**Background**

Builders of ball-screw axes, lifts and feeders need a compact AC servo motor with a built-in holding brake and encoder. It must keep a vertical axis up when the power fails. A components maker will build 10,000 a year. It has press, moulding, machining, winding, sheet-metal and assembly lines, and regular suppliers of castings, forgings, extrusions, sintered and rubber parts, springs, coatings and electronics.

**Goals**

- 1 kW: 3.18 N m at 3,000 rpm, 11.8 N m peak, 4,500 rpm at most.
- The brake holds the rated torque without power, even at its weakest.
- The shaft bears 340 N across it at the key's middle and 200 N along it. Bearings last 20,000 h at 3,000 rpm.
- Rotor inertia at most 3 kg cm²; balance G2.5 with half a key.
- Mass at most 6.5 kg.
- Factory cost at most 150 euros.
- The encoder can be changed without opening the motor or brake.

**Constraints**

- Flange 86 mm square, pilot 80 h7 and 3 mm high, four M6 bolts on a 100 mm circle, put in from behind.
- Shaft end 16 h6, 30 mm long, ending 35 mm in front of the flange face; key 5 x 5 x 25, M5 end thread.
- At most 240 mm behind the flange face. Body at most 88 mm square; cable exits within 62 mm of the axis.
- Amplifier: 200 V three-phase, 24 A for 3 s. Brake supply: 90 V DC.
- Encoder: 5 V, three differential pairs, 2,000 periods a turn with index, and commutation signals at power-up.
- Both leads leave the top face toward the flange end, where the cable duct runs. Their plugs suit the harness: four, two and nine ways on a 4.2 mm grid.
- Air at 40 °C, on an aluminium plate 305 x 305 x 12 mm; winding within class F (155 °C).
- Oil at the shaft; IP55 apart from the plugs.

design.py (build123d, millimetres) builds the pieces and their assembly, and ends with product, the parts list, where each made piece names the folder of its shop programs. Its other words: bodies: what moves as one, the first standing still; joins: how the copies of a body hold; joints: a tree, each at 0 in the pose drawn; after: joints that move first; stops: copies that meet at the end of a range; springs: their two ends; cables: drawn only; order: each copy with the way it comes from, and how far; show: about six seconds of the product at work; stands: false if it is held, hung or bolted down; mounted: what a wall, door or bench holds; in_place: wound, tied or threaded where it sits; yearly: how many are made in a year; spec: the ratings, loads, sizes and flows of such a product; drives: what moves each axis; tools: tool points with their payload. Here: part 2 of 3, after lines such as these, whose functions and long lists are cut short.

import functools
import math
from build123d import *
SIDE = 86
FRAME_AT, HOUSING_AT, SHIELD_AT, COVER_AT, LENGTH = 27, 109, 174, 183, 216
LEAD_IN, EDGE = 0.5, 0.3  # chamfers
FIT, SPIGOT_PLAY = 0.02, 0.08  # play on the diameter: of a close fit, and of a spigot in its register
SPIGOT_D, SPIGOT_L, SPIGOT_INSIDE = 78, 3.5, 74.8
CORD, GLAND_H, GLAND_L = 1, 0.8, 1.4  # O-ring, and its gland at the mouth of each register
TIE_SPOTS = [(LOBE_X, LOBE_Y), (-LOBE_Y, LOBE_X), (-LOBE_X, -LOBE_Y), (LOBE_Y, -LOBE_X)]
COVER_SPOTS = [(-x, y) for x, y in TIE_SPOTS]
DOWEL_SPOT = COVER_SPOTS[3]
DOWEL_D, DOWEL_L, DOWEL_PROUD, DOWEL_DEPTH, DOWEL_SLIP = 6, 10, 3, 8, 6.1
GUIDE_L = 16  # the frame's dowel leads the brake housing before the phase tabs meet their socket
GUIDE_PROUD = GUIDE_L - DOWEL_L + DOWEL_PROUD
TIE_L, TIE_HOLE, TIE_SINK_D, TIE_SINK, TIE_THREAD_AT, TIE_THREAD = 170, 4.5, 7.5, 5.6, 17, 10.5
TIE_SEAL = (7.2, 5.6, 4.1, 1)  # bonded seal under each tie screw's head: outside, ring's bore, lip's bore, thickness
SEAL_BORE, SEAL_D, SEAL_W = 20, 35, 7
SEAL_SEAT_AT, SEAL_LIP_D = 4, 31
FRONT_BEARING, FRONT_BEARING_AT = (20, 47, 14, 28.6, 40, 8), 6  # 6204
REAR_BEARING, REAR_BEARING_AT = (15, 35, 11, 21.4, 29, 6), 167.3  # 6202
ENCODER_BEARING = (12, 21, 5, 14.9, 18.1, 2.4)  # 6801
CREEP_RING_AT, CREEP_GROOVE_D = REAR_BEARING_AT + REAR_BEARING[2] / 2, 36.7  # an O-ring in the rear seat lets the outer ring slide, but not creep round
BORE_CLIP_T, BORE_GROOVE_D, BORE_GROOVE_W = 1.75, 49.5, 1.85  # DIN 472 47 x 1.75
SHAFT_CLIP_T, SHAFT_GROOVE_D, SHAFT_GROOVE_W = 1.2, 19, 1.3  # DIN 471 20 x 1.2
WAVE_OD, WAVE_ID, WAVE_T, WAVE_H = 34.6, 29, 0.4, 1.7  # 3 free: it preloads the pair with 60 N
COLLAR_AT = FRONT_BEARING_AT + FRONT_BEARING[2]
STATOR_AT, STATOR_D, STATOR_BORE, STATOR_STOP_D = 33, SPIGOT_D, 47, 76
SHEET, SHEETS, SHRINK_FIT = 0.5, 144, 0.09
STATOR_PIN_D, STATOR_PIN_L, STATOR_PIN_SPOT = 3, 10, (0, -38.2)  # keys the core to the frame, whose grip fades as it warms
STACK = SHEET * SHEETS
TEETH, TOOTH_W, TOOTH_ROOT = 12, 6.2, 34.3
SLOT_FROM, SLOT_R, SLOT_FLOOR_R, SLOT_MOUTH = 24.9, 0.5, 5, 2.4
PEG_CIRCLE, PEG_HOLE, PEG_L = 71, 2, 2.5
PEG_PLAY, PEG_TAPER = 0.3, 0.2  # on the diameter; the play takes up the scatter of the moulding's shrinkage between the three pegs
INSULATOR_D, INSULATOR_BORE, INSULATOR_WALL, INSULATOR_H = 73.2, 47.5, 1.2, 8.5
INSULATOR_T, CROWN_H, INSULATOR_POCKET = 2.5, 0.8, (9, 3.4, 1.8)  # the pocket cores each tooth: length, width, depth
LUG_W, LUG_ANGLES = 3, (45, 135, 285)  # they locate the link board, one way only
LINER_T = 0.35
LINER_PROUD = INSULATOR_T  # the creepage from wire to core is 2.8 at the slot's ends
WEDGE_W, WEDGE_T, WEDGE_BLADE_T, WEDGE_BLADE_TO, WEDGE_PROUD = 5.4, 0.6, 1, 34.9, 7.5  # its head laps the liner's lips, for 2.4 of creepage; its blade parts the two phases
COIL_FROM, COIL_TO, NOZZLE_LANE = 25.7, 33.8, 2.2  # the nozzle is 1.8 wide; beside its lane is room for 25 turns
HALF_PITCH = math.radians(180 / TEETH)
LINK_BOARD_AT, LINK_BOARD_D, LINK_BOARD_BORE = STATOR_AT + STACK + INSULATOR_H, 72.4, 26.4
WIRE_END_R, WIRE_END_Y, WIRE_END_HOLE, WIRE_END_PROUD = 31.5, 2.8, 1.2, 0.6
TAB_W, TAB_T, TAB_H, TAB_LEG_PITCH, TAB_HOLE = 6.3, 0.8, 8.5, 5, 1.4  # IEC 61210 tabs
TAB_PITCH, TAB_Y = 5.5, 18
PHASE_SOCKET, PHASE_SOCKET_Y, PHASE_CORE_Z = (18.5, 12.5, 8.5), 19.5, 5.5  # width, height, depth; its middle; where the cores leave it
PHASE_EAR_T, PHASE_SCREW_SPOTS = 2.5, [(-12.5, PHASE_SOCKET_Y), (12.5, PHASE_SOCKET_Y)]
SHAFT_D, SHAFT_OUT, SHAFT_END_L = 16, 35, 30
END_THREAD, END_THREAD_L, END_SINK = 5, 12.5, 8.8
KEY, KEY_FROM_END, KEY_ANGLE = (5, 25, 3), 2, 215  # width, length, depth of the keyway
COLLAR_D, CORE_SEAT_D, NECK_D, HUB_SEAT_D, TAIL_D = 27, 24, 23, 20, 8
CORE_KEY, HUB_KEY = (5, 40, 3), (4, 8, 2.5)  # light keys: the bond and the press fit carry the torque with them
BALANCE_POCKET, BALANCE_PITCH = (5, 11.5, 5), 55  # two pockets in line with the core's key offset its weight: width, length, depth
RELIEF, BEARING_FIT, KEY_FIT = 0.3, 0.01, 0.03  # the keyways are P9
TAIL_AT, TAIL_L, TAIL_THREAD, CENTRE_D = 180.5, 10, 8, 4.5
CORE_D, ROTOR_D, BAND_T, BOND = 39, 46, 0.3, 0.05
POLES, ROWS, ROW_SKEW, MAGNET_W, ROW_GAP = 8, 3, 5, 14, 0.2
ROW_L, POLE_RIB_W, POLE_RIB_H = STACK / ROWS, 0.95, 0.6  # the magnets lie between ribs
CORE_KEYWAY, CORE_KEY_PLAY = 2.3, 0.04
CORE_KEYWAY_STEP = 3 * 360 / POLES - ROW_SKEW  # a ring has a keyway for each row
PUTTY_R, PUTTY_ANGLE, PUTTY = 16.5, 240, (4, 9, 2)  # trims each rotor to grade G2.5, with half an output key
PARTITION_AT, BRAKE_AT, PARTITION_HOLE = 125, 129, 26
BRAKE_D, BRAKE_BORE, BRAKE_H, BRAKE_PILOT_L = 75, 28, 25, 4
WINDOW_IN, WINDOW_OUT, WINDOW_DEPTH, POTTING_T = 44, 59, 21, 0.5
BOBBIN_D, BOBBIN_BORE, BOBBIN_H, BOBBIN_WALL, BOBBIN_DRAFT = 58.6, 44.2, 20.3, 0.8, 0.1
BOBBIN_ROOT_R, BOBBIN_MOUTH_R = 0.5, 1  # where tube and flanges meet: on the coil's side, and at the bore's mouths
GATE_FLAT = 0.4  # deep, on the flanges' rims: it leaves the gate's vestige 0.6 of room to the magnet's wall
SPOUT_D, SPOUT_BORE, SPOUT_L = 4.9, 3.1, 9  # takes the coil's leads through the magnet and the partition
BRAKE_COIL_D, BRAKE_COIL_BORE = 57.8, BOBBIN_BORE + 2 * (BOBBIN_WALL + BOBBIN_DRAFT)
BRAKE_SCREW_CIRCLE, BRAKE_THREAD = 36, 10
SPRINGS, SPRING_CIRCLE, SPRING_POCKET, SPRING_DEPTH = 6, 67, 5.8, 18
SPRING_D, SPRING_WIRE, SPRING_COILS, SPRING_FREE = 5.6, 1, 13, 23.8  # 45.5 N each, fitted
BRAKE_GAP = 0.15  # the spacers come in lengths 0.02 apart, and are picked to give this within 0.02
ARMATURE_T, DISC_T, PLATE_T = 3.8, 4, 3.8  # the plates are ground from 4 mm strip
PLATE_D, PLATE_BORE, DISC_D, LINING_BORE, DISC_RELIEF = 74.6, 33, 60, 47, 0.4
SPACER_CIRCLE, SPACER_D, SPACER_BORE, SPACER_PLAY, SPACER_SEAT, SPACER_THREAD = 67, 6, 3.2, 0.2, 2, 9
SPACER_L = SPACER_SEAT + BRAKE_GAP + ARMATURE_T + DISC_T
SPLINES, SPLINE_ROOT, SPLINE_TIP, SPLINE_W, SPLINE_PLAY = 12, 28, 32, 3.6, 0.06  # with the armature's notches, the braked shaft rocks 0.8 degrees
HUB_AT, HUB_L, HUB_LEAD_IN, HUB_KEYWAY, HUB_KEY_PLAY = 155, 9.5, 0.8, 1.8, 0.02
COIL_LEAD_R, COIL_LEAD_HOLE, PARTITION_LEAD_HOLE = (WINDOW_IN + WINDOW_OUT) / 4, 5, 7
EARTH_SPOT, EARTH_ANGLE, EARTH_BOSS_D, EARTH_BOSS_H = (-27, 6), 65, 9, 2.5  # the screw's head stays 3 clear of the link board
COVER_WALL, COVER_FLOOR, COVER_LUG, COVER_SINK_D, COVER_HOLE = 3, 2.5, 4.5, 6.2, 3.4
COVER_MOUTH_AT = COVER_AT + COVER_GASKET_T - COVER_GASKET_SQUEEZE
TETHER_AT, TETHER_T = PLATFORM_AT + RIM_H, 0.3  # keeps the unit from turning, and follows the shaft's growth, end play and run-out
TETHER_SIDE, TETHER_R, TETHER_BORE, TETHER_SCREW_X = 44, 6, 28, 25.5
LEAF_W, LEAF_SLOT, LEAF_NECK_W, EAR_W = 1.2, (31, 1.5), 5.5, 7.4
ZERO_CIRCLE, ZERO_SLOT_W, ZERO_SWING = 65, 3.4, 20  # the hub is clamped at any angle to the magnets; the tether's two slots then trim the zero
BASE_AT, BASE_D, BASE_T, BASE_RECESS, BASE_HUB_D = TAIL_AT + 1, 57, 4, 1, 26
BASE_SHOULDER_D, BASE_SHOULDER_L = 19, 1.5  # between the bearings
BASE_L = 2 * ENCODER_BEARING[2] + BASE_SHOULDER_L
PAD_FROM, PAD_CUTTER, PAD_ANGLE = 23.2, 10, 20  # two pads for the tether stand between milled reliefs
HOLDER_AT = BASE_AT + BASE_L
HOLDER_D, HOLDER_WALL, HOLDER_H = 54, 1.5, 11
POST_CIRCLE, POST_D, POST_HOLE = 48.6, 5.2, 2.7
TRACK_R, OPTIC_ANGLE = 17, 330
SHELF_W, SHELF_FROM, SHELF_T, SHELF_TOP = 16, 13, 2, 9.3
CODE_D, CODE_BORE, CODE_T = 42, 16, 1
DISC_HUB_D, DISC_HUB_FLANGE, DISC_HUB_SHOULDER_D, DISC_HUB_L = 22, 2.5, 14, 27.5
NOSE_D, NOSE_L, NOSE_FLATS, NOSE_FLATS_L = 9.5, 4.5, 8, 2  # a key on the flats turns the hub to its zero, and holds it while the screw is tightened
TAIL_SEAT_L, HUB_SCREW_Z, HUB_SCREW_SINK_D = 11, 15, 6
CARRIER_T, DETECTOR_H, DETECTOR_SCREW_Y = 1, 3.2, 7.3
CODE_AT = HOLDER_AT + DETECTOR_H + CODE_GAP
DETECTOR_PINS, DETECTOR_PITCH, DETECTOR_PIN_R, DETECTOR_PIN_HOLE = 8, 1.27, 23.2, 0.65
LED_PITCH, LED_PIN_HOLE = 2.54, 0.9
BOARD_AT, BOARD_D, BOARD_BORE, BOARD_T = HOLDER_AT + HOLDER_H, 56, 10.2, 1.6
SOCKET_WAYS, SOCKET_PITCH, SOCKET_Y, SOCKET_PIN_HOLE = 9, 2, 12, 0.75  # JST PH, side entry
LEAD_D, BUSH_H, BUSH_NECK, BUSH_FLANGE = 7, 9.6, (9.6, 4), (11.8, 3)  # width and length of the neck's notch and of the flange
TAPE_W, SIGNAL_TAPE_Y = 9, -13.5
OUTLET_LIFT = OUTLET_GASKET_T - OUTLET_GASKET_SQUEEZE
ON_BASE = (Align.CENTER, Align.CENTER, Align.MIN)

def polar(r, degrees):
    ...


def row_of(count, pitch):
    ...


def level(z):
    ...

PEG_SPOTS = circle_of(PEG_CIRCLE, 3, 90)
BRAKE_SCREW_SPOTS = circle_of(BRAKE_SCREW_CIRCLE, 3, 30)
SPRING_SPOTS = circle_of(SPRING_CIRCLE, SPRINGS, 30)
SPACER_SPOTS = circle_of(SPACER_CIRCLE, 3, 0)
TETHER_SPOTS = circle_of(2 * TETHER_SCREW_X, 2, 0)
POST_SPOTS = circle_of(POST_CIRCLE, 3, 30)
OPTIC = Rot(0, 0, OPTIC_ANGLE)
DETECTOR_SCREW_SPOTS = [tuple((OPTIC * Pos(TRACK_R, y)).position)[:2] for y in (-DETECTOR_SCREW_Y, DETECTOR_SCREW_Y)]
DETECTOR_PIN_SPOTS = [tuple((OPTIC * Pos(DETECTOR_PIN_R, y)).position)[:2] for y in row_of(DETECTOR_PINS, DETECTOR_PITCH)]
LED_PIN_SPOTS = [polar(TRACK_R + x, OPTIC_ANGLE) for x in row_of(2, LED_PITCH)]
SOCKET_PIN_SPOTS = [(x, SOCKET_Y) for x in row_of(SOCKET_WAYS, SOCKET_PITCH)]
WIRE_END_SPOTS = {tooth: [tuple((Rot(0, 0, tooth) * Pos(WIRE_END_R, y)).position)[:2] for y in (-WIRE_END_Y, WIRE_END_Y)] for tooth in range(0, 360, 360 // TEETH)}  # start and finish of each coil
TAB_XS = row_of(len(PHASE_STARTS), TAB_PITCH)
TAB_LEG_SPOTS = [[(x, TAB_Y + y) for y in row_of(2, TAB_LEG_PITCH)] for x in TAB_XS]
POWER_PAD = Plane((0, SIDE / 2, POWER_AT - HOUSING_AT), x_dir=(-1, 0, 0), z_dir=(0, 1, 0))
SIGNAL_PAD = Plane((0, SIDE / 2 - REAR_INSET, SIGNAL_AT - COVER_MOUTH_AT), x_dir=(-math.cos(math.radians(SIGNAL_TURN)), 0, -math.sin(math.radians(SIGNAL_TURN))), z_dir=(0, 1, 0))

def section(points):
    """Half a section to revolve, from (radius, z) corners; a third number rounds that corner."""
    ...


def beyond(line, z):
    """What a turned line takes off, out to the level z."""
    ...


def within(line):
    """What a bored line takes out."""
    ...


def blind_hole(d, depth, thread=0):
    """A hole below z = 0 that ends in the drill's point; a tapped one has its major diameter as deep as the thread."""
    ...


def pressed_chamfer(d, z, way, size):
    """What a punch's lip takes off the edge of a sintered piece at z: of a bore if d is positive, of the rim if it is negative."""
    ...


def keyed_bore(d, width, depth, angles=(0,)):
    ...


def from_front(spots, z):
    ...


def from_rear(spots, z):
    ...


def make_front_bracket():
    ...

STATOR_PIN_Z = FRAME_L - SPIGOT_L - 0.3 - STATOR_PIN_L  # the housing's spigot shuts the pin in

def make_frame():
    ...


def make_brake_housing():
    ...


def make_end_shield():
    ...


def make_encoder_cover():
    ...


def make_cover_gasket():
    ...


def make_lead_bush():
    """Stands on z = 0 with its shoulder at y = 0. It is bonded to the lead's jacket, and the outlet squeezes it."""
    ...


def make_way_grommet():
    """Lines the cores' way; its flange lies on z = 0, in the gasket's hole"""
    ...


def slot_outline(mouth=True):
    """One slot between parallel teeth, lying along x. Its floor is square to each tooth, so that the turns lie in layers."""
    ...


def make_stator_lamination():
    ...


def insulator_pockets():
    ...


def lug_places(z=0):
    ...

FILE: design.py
def make_end_insulator():
    """z = 0 lies on the core."""
    rim, wall = INSULATOR_D / 2, INSULATOR_D / 2 - INSULATOR_WALL
    with BuildPart() as insulator:
        with BuildSketch():
            Circle(rim)
            Circle(INSULATOR_BORE / 2, mode=Mode.SUBTRACT)
            with PolarLocations(0, TEETH, 180 / TEETH):
                add(slot_outline(), mode=Mode.SUBTRACT)
        extrude(amount=INSULATOR_T)
        revolve(section([(wall, INSULATOR_T), (rim, INSULATOR_T), (rim - 0.08, INSULATOR_H), (wall + 0.08, INSULATOR_H)]), Axis.Z)
        with Locations(*lug_places(INSULATOR_H)):
            Box(INSULATOR_WALL - 0.3, LUG_W, BOARD_T, align=ON_BASE)
        with BuildSketch(level(INSULATOR_T)):  # guards keep the turns out of the bore, and carry the link board
            Circle(SLOT_FROM)
            Circle(INSULATOR_BORE / 2, mode=Mode.SUBTRACT)
            with PolarLocations(STATOR_BORE / 2, TEETH, 180 / TEETH):
                Rectangle(4, SLOT_MOUTH, mode=Mode.SUBTRACT)
        extrude(amount=INSULATOR_H - INSULATOR_T, taper=1)
        with BuildSketch(*[Plane.YZ.rotated((0, 0, k * 360 / TEETH)).offset(SLOT_FROM - 0.5) for k in range(TEETH)]) as crown:  # the wire bends over a rounded crown on each tooth
            with Locations((0, INSULATOR_T)):
                Rectangle(TOOTH_W - 0.2, CROWN_H, align=(Align.CENTER, Align.MIN))
            fillet(crown.vertices().group_by(Axis.Y)[-1], CROWN_H - 0.05)
        extrude(amount=wall - SLOT_FROM + 0.8)
        add(insulator_pockets(), mode=Mode.SUBTRACT)
        with Locations(*from_front(PEG_SPOTS, 0)):
            Cone((PEG_HOLE - PEG_PLAY) / 2, (PEG_HOLE - PEG_PLAY - PEG_TAPER) / 2, PEG_L, align=ON_BASE)
    return insulator.part


def make_slot_liner():
    with BuildPart() as liner:
        with BuildSketch():
            add(slot_outline(mouth=False))
            offset(amount=-LINER_T, mode=Mode.SUBTRACT)
            with Locations((SLOT_FROM, 0)):
                Rectangle(2, SLOT_MOUTH, mode=Mode.SUBTRACT)
        extrude(amount=STACK + 2 * LINER_PROUD)
    return liner.part


def make_slot_wedge():
    """Pushed in from the end after winding: its head shuts the slot's mouth, and its blade stands in the nozzle's lane."""
    with BuildPart() as wedge:
        with BuildSketch() as tee:
            with Locations((SLOT_FROM + LINER_T, 0)):
                Rectangle(WEDGE_T, WEDGE_W, align=(Align.MIN, Align.CENTER))
                Rectangle(WEDGE_BLADE_TO - SLOT_FROM - LINER_T, WEDGE_BLADE_T, align=(Align.MIN, Align.CENTER))
            fillet(tee.vertices(), 0.2)
        extrude(amount=STACK + 2 * WEDGE_PROUD)
    return wedge.part


COIL_WINDOW = (TOOTH_W + 2 * LINER_T, STACK + 2 * (INSULATOR_T + CROWN_H))


def coil_build(x):
    """How thick the turns lie on the tooth at the radius x."""
    return x * math.tan(HALF_PITCH) - (NOZZLE_LANE / math.cos(HALF_PITCH) + COIL_WINDOW[0]) / 2


def make_stator_coil():
    """The turns round a tooth that lies along x."""
    with BuildPart() as coil:
        for x in (COIL_FROM, COIL_TO):
            with BuildSketch(Plane.YZ.offset(x)):
                RectangleRounded(COIL_WINDOW[0] + 2 * coil_build(x), COIL_WINDOW[1] + 2 * coil_build(x), 1 + coil_build(x))
        loft()
        with BuildSketch(Plane.YZ):
            RectangleRounded(*COIL_WINDOW, 1)
        extrude(amount=TOOTH_ROOT, mode=Mode.SUBTRACT)
    return coil.part


def link_board_outline():
    with BuildSketch() as outline:
        Circle(LINK_BOARD_D / 2)
        with Locations(*[place * Pos(INSULATOR_WALL / 2, 0) for place in lug_places()]):
            RectangleRounded(2 * INSULATOR_WALL + 0.2, LUG_W + 0.4, 0.5, mode=Mode.SUBTRACT)
        Circle(LINK_BOARD_BORE / 2, mode=Mode.SUBTRACT)
    return outline.sketch


def make_link_board():
    """Takes both ends of every coil, links them into three phases and a star, and carries the three tabs."""
    with BuildPart() as board:
        with BuildSketch():
            add(link_board_outline())
            for pairs, d in ((WIRE_END_SPOTS.values(), WIRE_END_HOLE), (TAB_LEG_SPOTS, TAB_HOLE)):
                with Locations(*[spot for pair in pairs for spot in pair]):
                    Circle(d / 2, mode=Mode.SUBTRACT)
        extrude(amount=BOARD_T)
    return board.part


def make_phase_tab():
    """Stands on z = 0 with its blade along y."""
    with BuildPart() as tab:
        with BuildSketch(Plane.YZ) as blade:
            Rectangle(TAB_W, TAB_H, align=(Align.CENTER, Align.MIN))
            chamfer(blade.vertices().group_by(Axis.Y)[-1], 1)
            with GridLocations(TAB_LEG_PITCH, 1, 2, 1):
                Rectangle(1, BOARD_T + 1.2, align=(Align.CENTER, Align.MAX))
        extrude(amount=TAB_T / 2, both=True)
    return tab.part


def make_phase_socket():
    """Its back lies on z = 0 and its funnels face -z; the cores leave toward +y. The origin is the shaft's axis."""
    wide, high, deep = PHASE_SOCKET
    with BuildPart() as socket:
        with BuildSketch():
            SlotCenterPoint((0, PHASE_SOCKET_Y), PHASE_SCREW_SPOTS[0], 6.5)
            with Locations(*PHASE_SCREW_SPOTS):
                Circle(COVER_HOLE / 2, mode=Mode.SUBTRACT)
        extrude(amount=-PHASE_EAR_T)
        with Locations((0, PHASE_SOCKET_Y)):
            Box(wide, high, deep, align=(Align.CENTER, Align.CENTER, Align.MAX))
        with Locations(*[(x, TAB_Y, -deep) for x in TAB_XS]):
            Box(TAB_T + 0.1, TAB_W + 0.3, deep - 1, align=ON_BASE, mode=Mode.SUBTRACT)
        with BuildSketch(level(-deep)):
            with Locations(*[(x, TAB_Y) for x in TAB_XS]):
                Rectangle(TAB_T + 2.2, TAB_W + 2.4)
        extrude(amount=1.2, taper=45, mode=Mode.SUBTRACT)
        with BuildSketch(Plane.XZ.offset(-PHASE_SOCKET_Y - high / 2)):
            with Locations(*[(x, -PHASE_CORE_Z) for x in TAB_XS]):
                Circle(1.1)
        extrude(amount=3, mode=Mode.SUBTRACT)
    return socket.part


# ======== Shaft and rotor: the shaft's z = 0 is the flange face, and its keyways face +x

SHAFT_STEP_AT = SHAFT_END_L - SHAFT_OUT
FRONT_JOURNAL_D, REAR_JOURNAL_D = FRONT_BEARING[0] + BEARING_FIT, REAR_BEARING[0] + BEARING_FIT
HUB_JOURNAL_D, CORE_JOURNAL_D = HUB_SEAT_D + BEARING_FIT, CORE_SEAT_D - FIT  # the hub is pressed on; the core's rings slide on, and are bonded
SHAFT_FRONT_LINE = [(SHAFT_D / 2 - 0.7, -SHAFT_OUT), (SHAFT_D / 2, 0.7 - SHAFT_OUT), (SHAFT_D / 2, SHAFT_STEP_AT), (SEAL_BORE / 2 - 1, SHAFT_STEP_AT), (FRONT_JOURNAL_D / 2, SHAFT_STEP_AT + 2),
                    (FRONT_JOURNAL_D / 2, COLLAR_AT), (COLLAR_D / 2 - EDGE, COLLAR_AT), (COLLAR_D / 2, COLLAR_AT + EDGE)]
SHAFT_REAR_LINE = [((TAIL_D - FIT) / 2 - LEAD_IN, TAIL_AT + TAIL_L), ((TAIL_D - FIT) / 2, TAIL_AT + TAIL_L - LEAD_IN), ((TAIL_D - FIT) / 2, TAIL_AT),
                   (REAR_JOURNAL_D / 2 - LEAD_IN, TAIL_AT), (REAR_JOURNAL_D / 2, TAIL_AT - 1), (REAR_JOURNAL_D / 2, REAR_BEARING_AT),
                   (HUB_JOURNAL_D / 2 - EDGE, REAR_BEARING_AT), (HUB_JOURNAL_D / 2, REAR_BEARING_AT - LEAD_IN), (HUB_JOURNAL_D / 2, HUB_AT),
                   (NECK_D / 2 - EDGE, HUB_AT), (NECK_D / 2, HUB_AT - EDGE), (NECK_D / 2, STATOR_AT + STACK + 1.5),
                   (CORE_JOURNAL_D / 2, STATOR_AT + STACK), (CORE_JOURNAL_D / 2, STATOR_AT), (COLLAR_D / 2, STATOR_AT)]
# Grooves for the two circlips, and reliefs for the wheel at the ground shoulders: front edge and floor diameter
SHAFT_GROOVES = [(FRONT_BEARING_AT - SHAFT_GROOVE_W, SHAFT_GROOVE_D), (COLLAR_AT - SHAFT_GROOVE_W, FRONT_BEARING[0] - 2 * RELIEF), (STATOR_AT, CORE_SEAT_D - 2 * RELIEF),
                 (HUB_AT, HUB_SEAT_D - 2 * RELIEF), (HUB_AT + HUB_L, SHAFT_GROOVE_D), (REAR_BEARING_AT, REAR_BEARING[0] - 2 * RELIEF)]
KEY_AT, HUB_KEY_AT = KEY_FROM_END + KEY[1] / 2 - SHAFT_OUT, HUB_AT + (SHAFT_GROOVE_W + HUB_L) / 2
KEYWAYS = [(KEY, KEY_AT, SHAFT_D), (HUB_KEY, HUB_KEY_AT, HUB_SEAT_D), (CORE_KEY, STATOR_AT + STACK / 2, CORE_SEAT_D)]
BALANCE_POCKETS = [(BALANCE_POCKET, STATOR_AT + STACK / 2 + z, CORE_SEAT_D) for z in row_of(2, BALANCE_PITCH)]


def key_seat(key, at, d):
    return Plane((d / 2 - key[2], 0, at), x_dir=(0, 0, 1), z_dir=(1, 0, 0))


def make_shaft():
    with BuildPart() as shaft:
        revolve(within(SHAFT_FRONT_LINE + SHAFT_REAR_LINE[::-1]), Axis.Z)
        for at, d in SHAFT_GROOVES:
            revolve(beyond([(d / 2, at), (COLLAR_D, at)], at + SHAFT_GROOVE_W), Axis.Z, mode=Mode.SUBTRACT)
        for key, at, d in KEYWAYS + BALANCE_POCKETS:
            with BuildSketch(key_seat(key, at, d)):
                SlotOverall(key[1], key[0] - KEY_FIT)
            extrude(amount=key[2], mode=Mode.SUBTRACT)
        with Locations(*from_front([(0, 0)], -SHAFT_OUT)):
            add(blind_hole(END_THREAD, END_THREAD_L + 3, END_THREAD_L), mode=Mode.SUBTRACT)
            CounterSinkHole(1, END_SINK / 2, 8, 60)
        with Locations((0, 0, TAIL_AT + TAIL_L)):  # tapped centre for the encoder's screw
            add(blind_hole(3, TAIL_THREAD + 2, TAIL_THREAD), mode=Mode.SUBTRACT)
            CounterSinkHole(1, CENTRE_D / 2, 4, 60)
    return shaft.part


def rotor_core_outline():
    with BuildSketch() as outline:
        Circle(CORE_D / 2)
        with PolarLocations(CORE_D / 2, POLES, 180 / POLES):
            RectangleRounded(2 * POLE_RIB_H, POLE_RIB_W, 0.3)
    return outline.sketch


def core_bore_outline(less=0.0):
    return keyed_bore(CORE_SEAT_D - less, CORE_KEY[0] + CORE_KEY_PLAY, CORE_KEYWAY + less / 2, row_of(ROWS, CORE_KEYWAY_STEP))


def make_rotor_core(less=0.0):
    """One of the three rings; the keyway that it is put on by gives its row's skew."""
    with BuildPart() as core:
        extrude(rotor_core_outline(), amount=ROW_L)
        extrude(core_bore_outline(less), amount=ROW_L, mode=Mode.SUBTRACT)
        for z, way in ((0, 1), (ROW_L, -1)):
            revolve(pressed_chamfer(CORE_SEAT_D, z, way, EDGE), Axis.Z, mode=Mode.SUBTRACT)
    return core.part


def make_magnet():
    with BuildPart() as magnet:
        with BuildSketch():
            Circle(ROTOR_D / 2 - BAND_T)
            Circle(CORE_D / 2 + BOND, mode=Mode.SUBTRACT)
            Rectangle(ROTOR_D, MAGNET_W, align=(Align.MIN, Align.CENTER), mode=Mode.INTERSECT)
        extrude(amount=ROW_L - ROW_GAP)
    return magnet.part


def ring(outside, inside, height):
    with BuildPart() as plain:
        Cylinder(outside / 2, height, align=ON_BASE)
        Hole(inside / 2)
    return plain.part


def make_magnet_band():
    return ring(ROTOR_D, ROTOR_D - 2 * BAND_T + BOND, STACK - ROW_GAP)


def make_balancing_putty():
    with BuildPart() as putty:
        with BuildSketch():
            SlotOverall(PUTTY[1], PUTTY[0], rotation=90)
        extrude(amount=PUTTY[2])
        fillet(putty.edges().group_by(Axis.Z)[-1], 1.5)
    return putty.part


# ======== Brake

def make_brake_magnet():
    """z = 0 is the back, which lies on the partition."""
    with BuildPart() as body:
        Cylinder((BRAKE_D - SPIGOT_PLAY) / 2, BRAKE_H, align=ON_BASE)
        Hole(BRAKE_BORE / 2)
        chamfer(body.edges().filter_by(GeomType.CIRCLE), EDGE)
        with BuildSketch(level(BRAKE_H)):
            Circle(WINDOW_OUT / 2)
            Circle(WINDOW_IN / 2, mode=Mode.SUBTRACT)
        extrude(amount=-WINDOW_DEPTH, mode=Mode.SUBTRACT)
        with Locations(*from_rear(SPRING_SPOTS, BRAKE_H)):
            Hole(SPRING_POCKET / 2, SPRING_DEPTH)
        with Locations(*from_rear(SPACER_SPOTS, BRAKE_H)):
            add(blind_hole(3, SPACER_THREAD + 2, SPACER_THREAD), mode=Mode.SUBTRACT)
            Hole(DOWEL_SLIP / 2, SPACER_SEAT)
        with Locations(*from_front(BRAKE_SCREW_SPOTS, 0)):
            add(blind_hole(4, BRAKE_THREAD + 2.5, BRAKE_THREAD), mode=Mode.SUBTRACT)
        with Locations((COIL_LEAD_R, 0)):
            Hole(COIL_LEAD_HOLE / 2)
    return body.part


BOBBIN_FLANGE = BOBBIN_WALL + 1.5 * BOBBIN_DRAFT  # at its root


def bobbin_section():
    bore, tube, rim = BOBBIN_BORE / 2, BRAKE_COIL_BORE / 2, BOBBIN_D / 2
    half = [(bore + BOBBIN_DRAFT, 0, BOBBIN_MOUTH_R), (rim, 0), (rim, BOBBIN_WALL), (tube, BOBBIN_FLANGE, BOBBIN_ROOT_R)]
    return section([(bore, BOBBIN_H / 2), *half, *[(r, BOBBIN_H - z, *radius) for r, z, *radius in half[::-1]]])


def make_brake_bobbin():
    """z = 0 lies on the window's floor. It keeps the coil and its leads off the steel."""
    with BuildPart() as bobbin:
        revolve(bobbin_section(), Axis.Z)
        split(bisect_by=Plane.YZ.offset(GATE_FLAT - BOBBIN_D / 2))
        with Locations((COIL_LEAD_R, 0, -SPOUT_L)):
            Cone(SPOUT_D / 2 - 0.08, SPOUT_D / 2, SPOUT_L, align=ON_BASE)
            Cone(SPOUT_BORE / 2 + 0.02, SPOUT_BORE / 2 - 0.07, SPOUT_L + BOBBIN_FLANGE, align=ON_BASE, mode=Mode.SUBTRACT)
    return bobbin.part


def make_brake_coil():
    with BuildPart() as coil:
        add(ring(BRAKE_COIL_D, BRAKE_COIL_BORE, BOBBIN_H - 2 * BOBBIN_FLANGE))
        fillet(coil.edges().filter_by(GeomType.CIRCLE).group_by(SortBy.RADIUS)[0], BOBBIN_ROOT_R)
    return coil.part


def make_coil_potting():
    """Fills the window round the wound bobbin and over it."""
    inner, outer, coil, rim, top = (WINDOW_IN + BOND) / 2, (WINDOW_OUT - BOND) / 2, BRAKE_COIL_D / 2, BOBBIN_D / 2, BOBBIN_H + POTTING_T
    with BuildPart() as potting:
        revolve(section([(coil, BOBBIN_WALL), (outer, BOBBIN_WALL), (outer, top), (inner, top), (inner, BOBBIN_H), (rim, BOBBIN_H), (rim, BOBBIN_H - BOBBIN_WALL), (coil, BOBBIN_H - BOBBIN_WALL)]), Axis.Z)
    return potting.part


def make_brake_spring():
    return ring(SPRING_D, SPRING_D - 2 * SPRING_WIRE, SPRING_DEPTH + BRAKE_GAP)


def make_brake_spacer():
    with BuildPart() as spacer:
        Cylinder(SPACER_D / 2, SPACER_L, align=ON_BASE)
        chamfer(spacer.edges().filter_by(GeomType.CIRCLE), EDGE)
        Hole(SPACER_BORE / 2)
    return spacer.part


def make_brake_armature():
    with BuildPart() as armature:
        with BuildSketch():
            Circle(PLATE_D / 2)
            Circle(PLATE_BORE / 2, mode=Mode.SUBTRACT)
            with PolarLocations(SPACER_CIRCLE / 2 + SPACER_D / 2, len(SPACER_SPOTS)):  # it slides on the spacers, which take its torque
                SlotCenterToCenter(SPACER_D, SPACER_D + SPACER_PLAY, mode=Mode.SUBTRACT)
        extrude(amount=ARMATURE_T)
    return armature.part


def make_brake_plate():
    with BuildPart() as plate:
        add(ring(PLATE_D, PLATE_BORE, PLATE_T))
        with Locations(*SPACER_SPOTS):
            Hole(COVER_HOLE / 2)
    return plate.part


def spline_outline(play=0.0):
    with BuildSketch() as spline:
        with PolarLocations(SPLINE_TIP / 2, SPLINES):
            Rectangle(SPLINE_TIP - SPLINE_ROOT + 2, SPLINE_W + 2 * play)
        Circle(SPLINE_TIP / 2 + 2 * play, mode=Mode.INTERSECT)
        Circle(SPLINE_ROOT / 2 + 2 * play)
        fillet(spline.vertices().filter_by(lambda v: abs(v.Y) > 0.01), 0.4)
    return spline.sketch


def make_friction_disc(stock=0.0):
    """Only the outer bands rub; the splines have a lead-in on both sides."""
    band, rim, web = LINING_BORE / 2, DISC_D / 2, DISC_T - DISC_RELIEF
    with BuildPart() as disc:
        revolve(section([(0, DISC_RELIEF), (band - DISC_RELIEF, DISC_RELIEF), (band + stock, -stock), (rim, -stock),
                         (rim, DISC_T + stock), (band + stock, DISC_T + stock), (band - DISC_RELIEF, web), (0, web)]), Axis.Z)
        mouth, spline = spline_outline(SPLINE_PLAY + EDGE), spline_outline(SPLINE_PLAY)
        loft([level(DISC_RELIEF) * mouth, level(DISC_RELIEF + LEAD_IN) * spline, level(web - LEAD_IN) * spline, level(web) * mouth], ruled=True, mode=Mode.SUBTRACT)
    return disc.part


def hub_bore_outline(less=0.0):
    return keyed_bore(HUB_SEAT_D - less, HUB_KEY[0] + HUB_KEY_PLAY, HUB_KEYWAY + less / 2)


def make_brake_hub(less=0.0):
    with BuildPart() as hub:
        extrude(spline_outline(), amount=HUB_L)
        extrude(hub_bore_outline(less), amount=HUB_L, mode=Mode.SUBTRACT)
        for z, way in ((0, 1), (HUB_L, -1)):
            revolve(pressed_chamfer(HUB_SEAT_D, z, way, EDGE), Axis.Z, mode=Mode.SUBTRACT)
            revolve(pressed_chamfer(-SPLINE_TIP, z, way, HUB_LEAD_IN), Axis.Z, mode=Mode.SUBTRACT)
    return hub.part


# ======== Encoder

PAD_Z, BASE_TOP, BASE_SEAT_R = TETHER_AT + TETHER_T - BASE_AT, BASE_L + BASE_RECESS, (ENCODER_BEARING[1] + FIT) / 2
BASE_OUTSIDE_LINE = [(BASE_HUB_D / 2 - EDGE, 0), (BASE_HUB_D / 2, EDGE), (BASE_HUB_D / 2, PAD_Z), (BASE_D / 2 - EDGE, PAD_Z), (BASE_D / 2, PAD_Z + EDGE)]
BASE_FRONT_LINE = [(BASE_SEAT_R + EDGE, 0), (BASE_SEAT_R, EDGE), (BASE_SEAT_R, ENCODER_BEARING[2]), (BASE_SHOULDER_D / 2, ENCODER_BEARING[2])]
BASE_REAR_LINE = [(HOLDER_D / 2 + 0.1 + EDGE, BASE_TOP), (HOLDER_D / 2 + 0.1, BASE_TOP - EDGE), (HOLDER_D / 2 + 0.1, BASE_L), (BASE_SEAT_R + EDGE, BASE_L), (BASE_SEAT_R, BASE_L - EDGE),
                  (BASE_SEAT_R, BASE_L - ENCODER_BEARING[2]), (BASE_SHOULDER_D / 2, BASE_L - ENCODER_BEARING[2])]

def make_encoder_base():
    """z = 0 is the front of its hub, which holds the two bearings."""
    with BuildPart() as base:
        revolve(section([*BASE_OUTSIDE_LINE, (BASE_D / 2, BASE_TOP - EDGE), (BASE_D / 2 - EDGE, BASE_TOP), *BASE_REAR_LINE, *BASE_FRONT_LINE[::-1]]), Axis.Z)
        with BuildSketch(level(PAD_Z)):  # room for the tether's leaves to flex
            Circle(PAD_FROM)
            Circle(PAD_FROM - PAD_CUTTER, mode=Mode.SUBTRACT)
            for first in (0, 180):
                SlotArc(Edge.make_circle(TETHER_SCREW_X, start_angle=first + PAD_ANGLE, end_angle=first + 180 - PAD_ANGLE), PAD_CUTTER)
        extrude(amount=BASE_L - BASE_T - PAD_Z, mode=Mode.SUBTRACT)
        with Locations(*POST_SPOTS, *TETHER_SPOTS):
            Hole(2.5 / 2)  # M2.5
        with Locations(*DETECTOR_SCREW_SPOTS):
            Hole(2 / 2)  # M2
    return base.part


def make_encoder_tether():
    """A plate with a leaf along each side: two are screwed to the encoder, two to the end shield. It is stiff only against turning."""
    with BuildPart() as tether:
        with BuildSketch() as flat:
            RectangleRounded(TETHER_SIDE, TETHER_SIDE, TETHER_R)
            SlotCenterToCenter(2 * TETHER_SCREW_X, LEAF_NECK_W)
            Rectangle(LEAF_NECK_W, ZERO_CIRCLE)
            swings = [Edge.make_circle(ZERO_CIRCLE / 2, start_angle=middle - ZERO_SWING / 2, end_angle=middle + ZERO_SWING / 2) for middle in (90, 270)]
            for swing in swings:
                SlotArc(swing, EAR_W)
            fillet(flat.vertices().filter_by(lambda v: min(abs(abs(v.X) - LEAF_NECK_W / 2), abs(abs(v.Y) - LEAF_NECK_W / 2)) < 0.01 and abs(v.X) < TETHER_SCREW_X - 1), 1)
            for swing in swings:
                SlotArc(swing, ZERO_SLOT_W, mode=Mode.SUBTRACT)
            with PolarLocations((TETHER_SIDE - LEAF_SLOT[1]) / 2 - LEAF_W, 4):
                SlotOverall(*LEAF_SLOT, rotation=90, mode=Mode.SUBTRACT)
            Circle(TETHER_BORE / 2, mode=Mode.SUBTRACT)
            with Locations(*TETHER_SPOTS):
                Circle(POST_HOLE / 2, mode=Mode.SUBTRACT)
        extrude(amount=TETHER_T)
    return tether.part


SPINDLE_R, SPINDLE_L, CODE_Z, CODE_PILOT_R = (ENCODER_BEARING[0] - FIT) / 2, HOLDER_AT - TAIL_AT, CODE_AT - TAIL_AT, CODE_BORE / 2 - BOND
DISC_HUB_FRONT_LINE = [(SPINDLE_R - EDGE, 0), (SPINDLE_R, EDGE), (SPINDLE_R, SPINDLE_L), (DISC_HUB_SHOULDER_D / 2, SPINDLE_L), (DISC_HUB_SHOULDER_D / 2, CODE_Z - DISC_HUB_FLANGE),
                       (DISC_HUB_D / 2 - EDGE, CODE_Z - DISC_HUB_FLANGE), (DISC_HUB_D / 2, CODE_Z - DISC_HUB_FLANGE + EDGE)]
DISC_HUB_REAR_LINE = [(NOSE_D / 2 - EDGE, DISC_HUB_L), (NOSE_D / 2, DISC_HUB_L - EDGE), (NOSE_D / 2, DISC_HUB_L - NOSE_L), (CODE_PILOT_R - EDGE, DISC_HUB_L - NOSE_L),
                      (CODE_PILOT_R, DISC_HUB_L - NOSE_L - EDGE), (CODE_PILOT_R, CODE_Z), (DISC_HUB_D / 2, CODE_Z)]


def make_disc_hub():
    """The encoder's spindle. One screw down its middle draws z = 0 against the shaft's shoulder."""
    with BuildPart() as hub:
        revolve(within(DISC_HUB_FRONT_LINE + DISC_HUB_REAR_LINE[::-1]), Axis.Z)
        with Locations(*from_front([(0, 0)], 0)):
            add(blind_hole(TAIL_D - 0.2, TAIL_SEAT_L + 0.5), mode=Mode.SUBTRACT)
            CounterSinkHole(TAIL_D / 2, TAIL_D / 2 + EDGE, TAIL_SEAT_L, 90)
        with Locations((0, 0, DISC_HUB_L)):
            CounterBoreHole(COVER_HOLE / 2, HUB_SCREW_SINK_D / 2, DISC_HUB_L - HUB_SCREW_Z)
            with GridLocations(1, NOSE_FLATS + NOSE_D, 1, 2):
                Box(NOSE_D, NOSE_D, NOSE_FLATS_L, align=(Align.CENTER, Align.CENTER, Align.MAX), mode=Mode.SUBTRACT)
    return hub.part


def make_code_disc():
    return ring(CODE_D, CODE_BORE, CODE_T)


def make_emitter_holder():
    """A dust ring round the disc, with three posts for the board and a shelf that holds the emitter over the tracks. It parts at the shelf's underside."""
    rim, under = HOLDER_D / 2, SHELF_TOP - SHELF_T
    with BuildPart() as holder:
        revolve(section([(rim - 0.12, 0), (rim, under), (rim - 0.07, HOLDER_H), (rim - HOLDER_WALL + 0.07, HOLDER_H), (rim - HOLDER_WALL, under), (rim - HOLDER_WALL + 0.12, 0)]), Axis.Z)
        with BuildSketch(level(under)):
            with Locations(*POST_SPOTS):
                Circle(POST_D / 2)
        extrude(amount=HOLDER_H - under, taper=1)
        with BuildSketch(level(under)):
            with Locations(*POST_SPOTS):
                Circle(POST_D / 2)
        extrude(amount=-under, taper=1)
        with BuildSketch(level(under)):
            with Locations(OPTIC * Pos(SHELF_FROM, 0)):
                RectangleRounded(rim, SHELF_W, 2, align=(Align.MIN, Align.CENTER))
            Circle(rim - HOLDER_WALL / 2, mode=Mode.INTERSECT)
            with Locations(OPTIC * Pos(TRACK_R, 0)):
                Circle(3.1 / 2, mode=Mode.SUBTRACT)
            with Locations(OPTIC * Pos(DETECTOR_PIN_R, 0)):  # the detector's pins pass here
                SlotOverall(DETECTOR_PINS * DETECTOR_PITCH + 1.5, 2.2, rotation=90, mode=Mode.SUBTRACT)
        extrude(amount=SHELF_T)
        with Locations(*POST_SPOTS):
            Cone(POST_HOLE / 2 + 0.12, POST_HOLE / 2, under, align=ON_BASE, mode=Mode.SUBTRACT)
        with Locations(*from_rear(POST_SPOTS, under)):
            Cone(POST_HOLE / 2, POST_HOLE / 2 + 0.07, HOLDER_H - under, align=ON_BASE, mode=Mode.SUBTRACT)
    return holder.part


def make_detector():
    """Photodiode array under its mask, on a carrier whose pins reach the board. The origin is the shaft's axis."""
    with BuildPart() as detector:
        with BuildSketch():
            with Locations((SHELF_FROM, 0)):
                Rectangle(HOLDER_D / 2, 2 * DETECTOR_SCREW_Y + 5, align=(Align.MIN, Align.CENTER))
            Circle(HOLDER_D / 2 - HOLDER_WALL - 0.5, mode=Mode.INTERSECT)
            with Locations((TRACK_R, -DETECTOR_SCREW_Y), (TRACK_R, DETECTOR_SCREW_Y)):
                Circle(1.1, mode=Mode.SUBTRACT)
        extrude(amount=CARRIER_T)
        with Locations((TRACK_R, 0)):
            Box(7, 9, DETECTOR_H, align=ON_BASE)
        with Locations((DETECTOR_PIN_R, 0)):
            Box(2, DETECTOR_PINS * DETECTOR_PITCH, CARRIER_T + 1.5, align=ON_BASE)
            with GridLocations(1, DETECTOR_PITCH, 1, DETECTOR_PINS):
                Cylinder(0.25, HOLDER_H + BOARD_T + 1, align=ON_BASE)
    return detector.part


def make_emitter():
    with BuildPart() as led:
        revolve(section([(0, 0), (1.9, 0), (1.9, 1), (1.5, 1), (1.5, 5.15, 1.45), (0, 5.15)]), Axis.Z)
        with GridLocations(LED_PITCH, 1, 2, 1):
            Box(0.5, 0.5, 4, align=(Align.CENTER, Align.CENTER, Align.MAX))
    return led.part


def make_encoder_board():
    with BuildPart() as board:
        with BuildSketch():
            Circle(BOARD_D / 2)
            Circle(BOARD_BORE / 2, mode=Mode.SUBTRACT)
            for spots, d in ((POST_SPOTS, POST_HOLE), (DETECTOR_PIN_SPOTS, DETECTOR_PIN_HOLE), (LED_PIN_SPOTS, LED_PIN_HOLE), (SOCKET_PIN_SPOTS, SOCKET_PIN_HOLE)):
                with Locations(*spots):
                    Circle(d / 2, mode=Mode.SUBTRACT)
        extrude(amount=BOARD_T)
    return board.part


SOCKET_W, SOCKET_MOUTH, SOCKET_H, BOARD_PLUG_OUT = SOCKET_WAYS * SOCKET_PITCH + 1.9, 6.25, 4.8, 2


def board_plug_nose():
    """The keyed section that enters the socket, at the socket's mouth."""
    with BuildSketch(Plane.XZ.offset(-SOCKET_MOUTH)) as nose:
        with Locations((0, SOCKET_H / 2)):
            Rectangle(SOCKET_W - 1.9, SOCKET_H - 1.6)
            with Locations((0, 0.4)), GridLocations(SOCKET_W - 6, 1, 2, 1):
                Rectangle(1, SOCKET_H - 1.6)
    return nose.sketch


def make_board_socket():
    """Stands on z = 0 with its pins in a row along x, and opens toward +y."""
    with BuildPart() as socket:
        with Locations((0, -1.35)):
            Box(SOCKET_W, SOCKET_MOUTH + 1.35, SOCKET_H, align=(Align.CENTER, Align.MIN, Align.MIN))
        extrude(board_plug_nose(), amount=4.8, mode=Mode.SUBTRACT)
        with GridLocations(SOCKET_PITCH, 1, SOCKET_WAYS, 1):
            Cylinder(0.3, 3.4, align=(Align.CENTER, Align.CENTER, Align.MAX))
    return socket.part


def make_board_plug():
    with BuildPart() as plug:
        extrude(board_plug_nose(), amount=4.8)
        with Locations((0, SOCKET_MOUTH, SOCKET_H / 2)):
            Box(SOCKET_W, BOARD_PLUG_OUT, SOCKET_H - 0.4, align=(Align.CENTER, Align.MIN, Align.CENTER))
    return plug.part


# ======== Plugs of the leads: contacts on a 4.2 grid; the wires enter at z = 0 and the mouth faces +z

PLUG_PITCH, CRIMP_DEPTH = 4.2, 5


def plug_housing(columns, rows, back, shroud, wall):
    wide, high = columns * PLUG_PITCH + 0.6, rows * PLUG_PITCH + 0.6
    with BuildPart() as housing:
        Box(wide, high, back, align=ON_BASE)
        with Locations((0, 0, back)):
            Box(wide + 2 * wall, high + 2 * wall, shroud, align=ON_BASE)
        with Locations((0, 0, back + shroud)), GridLocations(PLUG_PITCH, PLUG_PITCH, columns, rows):
            Box(3.4, 3.4, shroud - 1, align=(Align.CENTER, Align.CENTER, Align.MAX), mode=Mode.SUBTRACT)
            Cylinder(0.5, shroud, align=(Align.CENTER, Align.CENTER, Align.MAX))
        with GridLocations(PLUG_PITCH, PLUG_PITCH, columns, rows):
            Cylinder(1.1, CRIMP_DEPTH, align=ON_BASE, mode=Mode.SUBTRACT)
        with Locations((0, high / 2 + wall, back)):  # polarising rib and catch
            Box(2, 1.6, shroud - 1, align=ON_BASE)
    return housing.part


def make_power_plug():
    with BuildPart() as plug:
        add(plug_housing(2, 2, 7, 9, 0.4))
        with BuildSketch(Plane.XZ) as latch:  # panel latches
            Polygon((4, 6), (4, 10.5), (7.4, 10.5), (7.4, 6.6), (6.2, 6.6), (7.2, 0.5), (6.3, 0.3), (5.3, 6), align=None)
            mirror(latch.sketch_local, Plane.YZ)
        extrude(amount=1.5, both=True)
    return plug.part


def make_brake_plug():
    return plug_housing(1, 2, 12, 7, 0.4)


def make_encoder_plug():
    return plug_housing(3, 3, 5.5, 6, 0.8)


BOOT_L = 14


def make_plug_boot():
    """Shrunk on to the encoder plug's back (z = 0) and the lead's jacket."""
    back = 3 * PLUG_PITCH + 0.6
    with BuildPart() as boot:
        for z, side, radius in ((2.5, back + 1.6, 1), (-2, back + 1.6, 2), (-BOOT_L, LEAD_D + 1.8, 4.2)):
            with BuildSketch(level(z)):
                RectangleRounded(side, side, radius)
        loft(ruled=True)
        for z, side, radius in ((0, back - 0.4, 1), (-2, back - 0.4, 1.5), (-BOOT_L, LEAD_D + 0.1, 3.4)):
            with BuildSketch(level(z)):
                RectangleRounded(side, side, radius)
        loft(ruled=True, mode=Mode.SUBTRACT)
        Box(back, back, 3, align=ON_BASE, mode=Mode.SUBTRACT)
    return boot.part


def make_sleeve_tape():
    """Binds a lead's jacket."""
    with BuildPart() as tape:
        add(ring(LEAD_D + 2, LEAD_D, TAPE_W))
        fillet(tape.edges().filter_by(GeomType.CIRCLE).group_by(SortBy.RADIUS)[-1], 0.8)
    return tape.part


def make_cable_tie():
    """Closed round the two leads, which lie side by side along x."""
    with BuildPart() as tie:
        with BuildSketch():
            SlotCenterToCenter(LEAD_D + 0.6, LEAD_D + 2)
            SlotCenterToCenter(LEAD_D + 0.6, LEAD_D, mode=Mode.SUBTRACT)
        extrude(amount=1.25, both=True)
        with Locations((0, LEAD_D / 2 + 1.8)):
            Box(5, 3.2, 4.7)
    return tie.part


# ======== Standard parts

def bearing_inner(bore, outside, width, inner, outer, ball):
    with BuildPart() as inner_ring:
        add(ring(inner, bore, width))
        with Locations((0, 0, width / 2)):
            Torus((inner + outer) / 4, ball / 2 + 0.02, mode=Mode.SUBTRACT)
    return inner_ring.part


def bearing_outer(bore, outside, width, inner, outer, ball):
    """The outer ring with its two shields and the row of balls, which runs in the inner ring's groove."""
    with BuildPart() as outer_ring:
        add(ring(outside, outer, width))
        with Locations((0, 0, 0.3)):
            add(ring(outer, inner + 0.1, width - 0.6))
        with Locations((0, 0, width / 2)):
            Torus((inner + outer) / 4, ball / 2)
    return outer_ring.part


def make_front_bearing_inner():
    return bearing_inner(*FRONT_BEARING)


def make_front_bearing_outer():
    return bearing_outer(*FRONT_BEARING)


def make_rear_bearing_inner():
    return bearing_inner(*REAR_BEARING)


def make_rear_bearing_outer():
    return bearing_outer(*REAR_BEARING)


def make_encoder_bearing_inner():
    return bearing_inner(*ENCODER_BEARING)


def make_encoder_bearing_outer():
    return bearing_outer(*ENCODER_BEARING)


def make_shaft_seal():
    """The air side lies on z = 0; the open side, with the garter spring, faces the driven machine's oil."""
    r, h, w = SEAL_BORE / 2, (SEAL_D - SEAL_BORE) / 2, SEAL_W
    case = [(0.93, 0), (1, 0.1), (1, 0.9), (0.93, 1), (0.76, 1), (0.72, 0.95), (0.72, 0.28)]
    lip = [(0.3, 0.28), (0.25, 0.42), (0.3, 0.56), (0.3, 0.76), (0.36, 0.8), (0.36, 0.88), (0.3, 0.95), (0.23, 0.95), (0, 0.72), (0.205, 0.28), (0.22, 0)]
    with BuildPart() as seal:
        with BuildSketch(Plane.XZ):
            Polygon(*[(r + a * h, b * w) for a, b in case], *[(r + a * w, b * w) for a, b in lip], align=None)
            with Locations((r + 0.34 * w, 0.66 * w)):
                Circle(0.07 * w)
        revolve(axis=Axis.Z)
    return seal.part


def make_bore_circlip():
    outer, lug, wide, hole, gap = BORE_GROOVE_D / 2, 6.4, 4.4, 2.5, 7.3
    reach, across = outer - lug + hole, gap / 2 + hole
    turn = math.asin(across / reach)
    with BuildPart() as clip:
        with BuildSketch() as flat:
            Circle(outer + wide)
            with Locations((0, -0.2 * wide)):
                Circle(outer - 0.8 * wide, mode=Mode.SUBTRACT)
            with Locations(Rot(0, 0, math.degrees(turn)) * Pos(-gap / 4, -outer)):
                Rectangle(2 * hole + gap / 2, 2 * lug)
            mirror(about=Plane.YZ)
            Circle(outer, mode=Mode.INTERSECT)
            Rectangle(gap, 2 * outer, align=(Align.CENTER, Align.MAX), mode=Mode.SUBTRACT)
            fillet(flat.vertices(), 0.2 * wide)
            with Locations(*[(side * across, -reach * math.cos(turn)) for side in (-1, 1)]):
                Circle(hole / 2, mode=Mode.SUBTRACT)
        extrude(amount=BORE_CLIP_T)
    return clip.part


def make_shaft_circlip():
    inner, lug, wide, hole, gap = SHAFT_GROOVE_D / 2, 4, 2.6, 2, 3.6
    across = (gap + lug) / 2
    with BuildPart() as clip:
        with BuildSketch() as flat:
            with Locations((0, 0.2 * wide)):
                Circle(inner + 0.8 * wide)
            with Locations((-across, -0.6 * inner), (across, -0.6 * inner)):
                Rectangle(lug, inner + lug, align=(Align.CENTER, Align.MAX))
            Circle(inner + lug, mode=Mode.INTERSECT)
            Circle(inner, mode=Mode.SUBTRACT)
            Rectangle(gap, inner + 2 * lug, align=(Align.CENTER, Align.MAX), mode=Mode.SUBTRACT)
            fillet(flat.vertices(), 0.15 * wide)
            with Locations(*[(side * across, -math.sqrt((inner + lug - hole) ** 2 - across**2)) for side in (-1, 1)]):
                Circle(hole / 2, mode=Mode.SUBTRACT)
        extrude(amount=SHAFT_CLIP_T)
    return clip.part


def make_wave_washer():
    wave = (WAVE_H - WAVE_T) / 2
    rims = [Edge.make_spline([(*polar(d / 2, a), wave + wave * math.cos(math.radians(3 * a))) for a in range(0, 360, 10)], periodic=True) for d in (WAVE_ID, WAVE_OD)]
    with BuildPart() as washer:
        extrude(Face.make_surface_from_curves(*rims), amount=WAVE_T, dir=(0, 0, 1))
    return washer.part


LOCK_WASHER_T, PLAIN_WASHER_T = 1.2, 0.5


def make_lock_washer():
    with BuildPart() as washer:
        add(ring(7, 7 - 2 * LOCK_WASHER_T, LOCK_WASHER_T))
        with Locations(Location((3.5, 0, LOCK_WASHER_T / 2), (30, 0, 0))):
            Box(3.5, 0.25, 4 * LOCK_WASHER_T, mode=Mode.SUBTRACT)
    return washer.part


def make_tie_seal_ring():
    return ring(TIE_SEAL[0], TIE_SEAL[1], TIE_SEAL[3])


def make_tie_seal_lip():
    """Drawn free: it stands out on both sides until the screw is tight."""
    web, bore, thick, proud = TIE_SEAL[1] / 2 - 0.01, TIE_SEAL[2] / 2, TIE_SEAL[3], 0.12
    with BuildPart() as lip:
        revolve(section([(bore, 0.3), (bore + 0.25, -proud), (bore + 0.45, -proud), (web, 0), (web, thick), (bore + 0.45, thick + proud), (bore + 0.25, thick + proud), (bore, thick - 0.3)]), Axis.Z)
    return lip.part


def make_plain_washer():
    return ring(7, 3.2, PLAIN_WASHER_T)


def make_stator_pin():
    wall = STATOR_PIN_D / 5
    with BuildPart() as pin:
        Cylinder(STATOR_PIN_D / 2, STATOR_PIN_L, align=ON_BASE)
        chamfer(pin.edges().filter_by(GeomType.CIRCLE), wall, wall / 2)
        Hole(STATOR_PIN_D / 2 - wall)
        Box(STATOR_PIN_D, 0.36, STATOR_PIN_L, align=(Align.MIN, Align.CENTER, Align.MIN), mode=Mode.SUBTRACT)
    return pin.part


def make_o_ring(bore=SPIGOT_D):
    with BuildPart() as torus:
        Torus((bore + CORD) / 2, CORD / 2)
    return torus.part


def parallel_key(width, length, depth):
    with BuildPart() as key:
        with BuildSketch():
            SlotOverall(length, width)
        extrude(amount=width)
        chamfer(key.edges().group_by(Axis.Z)[0] + key.edges().group_by(Axis.Z)[-1], 0.25)
    return key.part


def make_dowel(length=DOWEL_L):
    with BuildPart() as dowel:
        Cylinder((DOWEL_D + 0.01) / 2, length, align=ON_BASE)  # m6
        chamfer(dowel.edges().filter_by(GeomType.CIRCLE), DOWEL_D / 10)
    return dowel.part


def cap_screw(d, length):
    head, socket = {3: (5.5, 2.5), 4: (7, 3)}[d]
    with BuildPart() as screw:
        revolve(within([(0.38 * d, -length), (d / 2, 0.12 * d - length), (d / 2, 0), (head / 2, 0), (head / 2, 0.9 * d), (0.45 * head, d)]), Axis.Z)
        with BuildSketch(level(d)):
            RegularPolygon(socket / 2, 6, major_radius=False)
        extrude(amount=-0.55 * d, mode=Mode.SUBTRACT)
    return screw.part


def pan_screw(d, length):
    high = {2: 1.6, 2.5: 2.1}[d]
    with BuildPart() as screw:
        revolve(within([(0.38 * d, -length), (d / 2, 0.12 * d - length), (d / 2, 0), (d, 0), (d, high, 0.55 * high)]), Axis.Z)
        with BuildSketch(level(high)):
            for turn in (0, 90):
                Rectangle(1.1 * d, 0.25 * d, rotation=turn)
        extrude(amount=-0.6 * high, mode=Mode.SUBTRACT)
    return screw.part


def make_earth_screw():
    d, length, head, high, top = 4, 8, 7.6, 2.2, 3.1
    with BuildPart() as screw:
        with BuildSketch(Plane.XZ):
            with BuildLine():
                Polyline((top / 2, high), (0, high), (0, -length), (0.38 * d, -length), (d / 2, 0.12 * d - length), (d / 2, 0), (head / 2, 0), (head / 2, 0.3))
                RadiusArc((top / 2, high), (head / 2, 0.3), 4.4)
            make_face()
        revolve(axis=Axis.Z)
        with BuildSketch(level(high)):
            RegularPolygon(2.5 / 2, 6, major_radius=False)
        extrude(amount=-1.3, mode=Mode.SUBTRACT)
    return screw.part


TERMINAL_T, BARREL_D, BARREL_FROM, BARREL_TO = 0.75, 3.3, 6.2, 11


def make_earth_terminal():
    with BuildPart() as terminal:
        with BuildSketch():
            Circle(4)
            Rectangle(BARREL_FROM + 0.6, 0.85 * BARREL_D, align=(Align.MIN, Align.CENTER))
            Circle(4.3 / 2, mode=Mode.SUBTRACT)
        extrude(amount=TERMINAL_T)
        with BuildSketch(Plane.YZ.offset(BARREL_FROM)):
            with Locations((0, BARREL_D / 2)):
                Circle(BARREL_D / 2)
                Circle(BARREL_D / 2 - TERMINAL_T, mode=Mode.SUBTRACT)
        extrude(amount=BARREL_TO - BARREL_FROM)
    return terminal.part


# ======== Places

MOTOR = Plane((0, 0, SIDE / 2), x_dir=(-1, 0, 0), z_dir=(0, 1, 0)).location
ROTOR = MOTOR * Rot(0, 0, KEY_ANGLE)
FLIP = Rot(0, 180, 0)
LIFTED = Pos(0, 0, OUTLET_LIFT)


def at(s, x=0, y=0):
    return MOTOR * Pos(x, y, s)


def on_rotor(s):
    return ROTOR * Pos(0, 0, s)


def aimed(origin, toward, across=(0, 0, 1)):
    """A place whose z points along toward, and whose x is as near across as can be."""
    z = Vector(toward).normalized()
    return Plane(origin, x_dir=Vector(across) - z * z.dot(Vector(across)), z_dir=z).location


POWER_SEAT, SIGNAL_SEAT = at(HOUSING_AT) * POWER_PAD.location, at(COVER_MOUTH_AT) * SIGNAL_PAD.location
ENCODER_BEARINGS_AT = (BASE_AT, HOLDER_AT - ENCODER_BEARING[2])
EARTH = at(PARTITION_AT - EARTH_BOSS_H, *EARTH_SPOT) * Rot(0, 0, EARTH_ANGLE) * Rot(180, 0, 0)
SOCKET = at(BOARD_AT + BOARD_T, 0, SOCKET_Y)
TIE_HEAD_AT = COVER_AT - TIE_SINK + TIE_SEAL[3]

TIE = aimed((-80, 72, 96.5), (-1, -0.2, -0.05), (0, -1, 0.3))
SLEEVE_END = aimed((-106, 66, 96), (-1, -0.09, -0.06))
POWER_PLUG = aimed((-122, 62, 86), (-0.77, -0.18, -0.61))
BRAKE_PLUG = aimed((-133, 70, 93.5), (-0.86, -0.14, -0.5))
ENCODER_PLUG = aimed((-107, 78, 88), (-1, 0.13, -0.31))

if __name__ == "__main__":
    lamination, insulator, liner, coil, magnet = make_stator_lamination(), make_end_insulator(), make_slot_liner(), make_stator_coil(), make_magnet()
    spring, spacer, putty, bush, dowel = make_brake_spring(), make_brake_spacer(), make_balancing_putty(), make_lead_bush(), make_dowel()
    circlip, washer, o_ring, grommet, seal_ring, seal_lip = make_shaft_circlip(), make_plain_washer(), make_o_ring(), make_way_grommet(), make_tie_seal_ring(), make_tie_seal_lip()
    tie_screw, brake_screw, plate_screw, screw_m3 = cap_screw(4, TIE_L), cap_screw(4, 12), cap_screw(3, 20), cap_screw(3, 10)
    outlet_screw, board_screw, detector_screw = pan_screw(2.5, 6), pan_screw(2.5, 16), pan_screw(2, 4)
    wedge, rotor_core, tab, tape, socket_screw, tether_screw = make_slot_wedge(), make_rotor_core(), make_phase_tab(), make_sleeve_tape(), cap_screw(3, 6), pan_screw(2.5, 4)
    small_outer, small_inner = make_encoder_bearing_outer(), make_encoder_bearing_inner()
    assembly = Compound(children=[
        at(0) * make_front_bracket(),  # Front bracket-1
        at(FRAME_AT) * make_frame(),  # Frame-1
        at(HOUSING_AT) * make_brake_housing(),  # Brake housing-1
        at(SHIELD_AT) * make_end_shield(),  # End shield-1
        at(COVER_AT) * make_cover_gasket(),  # Cover gasket-1
        at(COVER_MOUTH_AT) * make_encoder_cover(),  # Encoder cover-1
        *[at(s) * o_ring for s in (FRAME_AT + GLAND_L / 2, HOUSING_AT - GLAND_L / 2, SHIELD_AT - GLAND_L / 2)],  # O-ring
        *[at(s + DOWEL_PROUD - DOWEL_L, *DOWEL_SPOT) * dowel for s in (FRAME_AT, SHIELD_AT)],  # Dowel
        at(HOUSING_AT + GUIDE_PROUD - GUIDE_L, *DOWEL_SPOT) * make_dowel(GUIDE_L),  # Guide dowel-1
        *[at(COVER_AT - TIE_SINK, *spot) * seal_ring for spot in TIE_SPOTS],  # Tie seal ring
        *[at(COVER_AT - TIE_SINK, *spot) * seal_lip for spot in TIE_SPOTS],  # Tie seal lip
        *[at(TIE_HEAD_AT, *spot) * tie_screw for spot in TIE_SPOTS],  # Tie screw
        *[at(COVER_MOUTH_AT + COVER_LUG, *spot) * screw_m3 for spot in COVER_SPOTS],  # Cover screw
        at(SEAL_SEAT_AT) * FLIP * make_shaft_seal(),  # Shaft seal-1
        at(FRONT_BEARING_AT) * make_front_bearing_outer(),  # Front bearing outer-1
        on_rotor(FRONT_BEARING_AT) * make_front_bearing_inner(),  # Front bearing inner-1
        at(COLLAR_AT) * make_bore_circlip(),  # Bore circlip-1
        at(REAR_BEARING_AT) * make_rear_bearing_outer(),  # Rear bearing outer-1
        on_rotor(REAR_BEARING_AT) * make_rear_bearing_inner(),  # Rear bearing inner-1
        at(REAR_BEARING_AT + REAR_BEARING[2]) * make_wave_washer(),  # Wave washer-1
        at(CREEP_RING_AT) * make_o_ring(REAR_BEARING[1]),  # Creep ring-1
        *[at(STATOR_AT + k * SHEET) * lamination for k in range(SHEETS)],  # Stator lamination
        at(FRAME_AT + STATOR_PIN_Z, *STATOR_PIN_SPOT) * make_stator_pin(),  # Stator pin-1
        *[place * insulator for place in (at(STATOR_AT) * FLIP, at(STATOR_AT + STACK))],  # End insulator
        *[at(STATOR_AT - LINER_PROUD) * Rot(0, 0, (k + 0.5) * 360 / TEETH) * liner for k in range(TEETH)],  # Slot liner
        *[at(STATOR_AT + STACK / 2) * Rot(0, 0, k * 360 / TEETH) * coil for k in range(TEETH)],  # Stator coil
        *[at(STATOR_AT - WEDGE_PROUD) * Rot(0, 0, (k + 0.5) * 360 / TEETH) * wedge for k in range(TEETH)],  # Slot wedge
        at(LINK_BOARD_AT) * make_link_board(),  # Link board-1
        *[at(LINK_BOARD_AT + BOARD_T, x, TAB_Y) * tab for x in TAB_XS],  # Phase tab
        at(PARTITION_AT) * make_phase_socket(),  # Phase socket-1
        *[at(PARTITION_AT - PHASE_EAR_T, *spot) * FLIP * socket_screw for spot in PHASE_SCREW_SPOTS],  # Socket screw
        on_rotor(0) * make_shaft(),  # Shaft-1
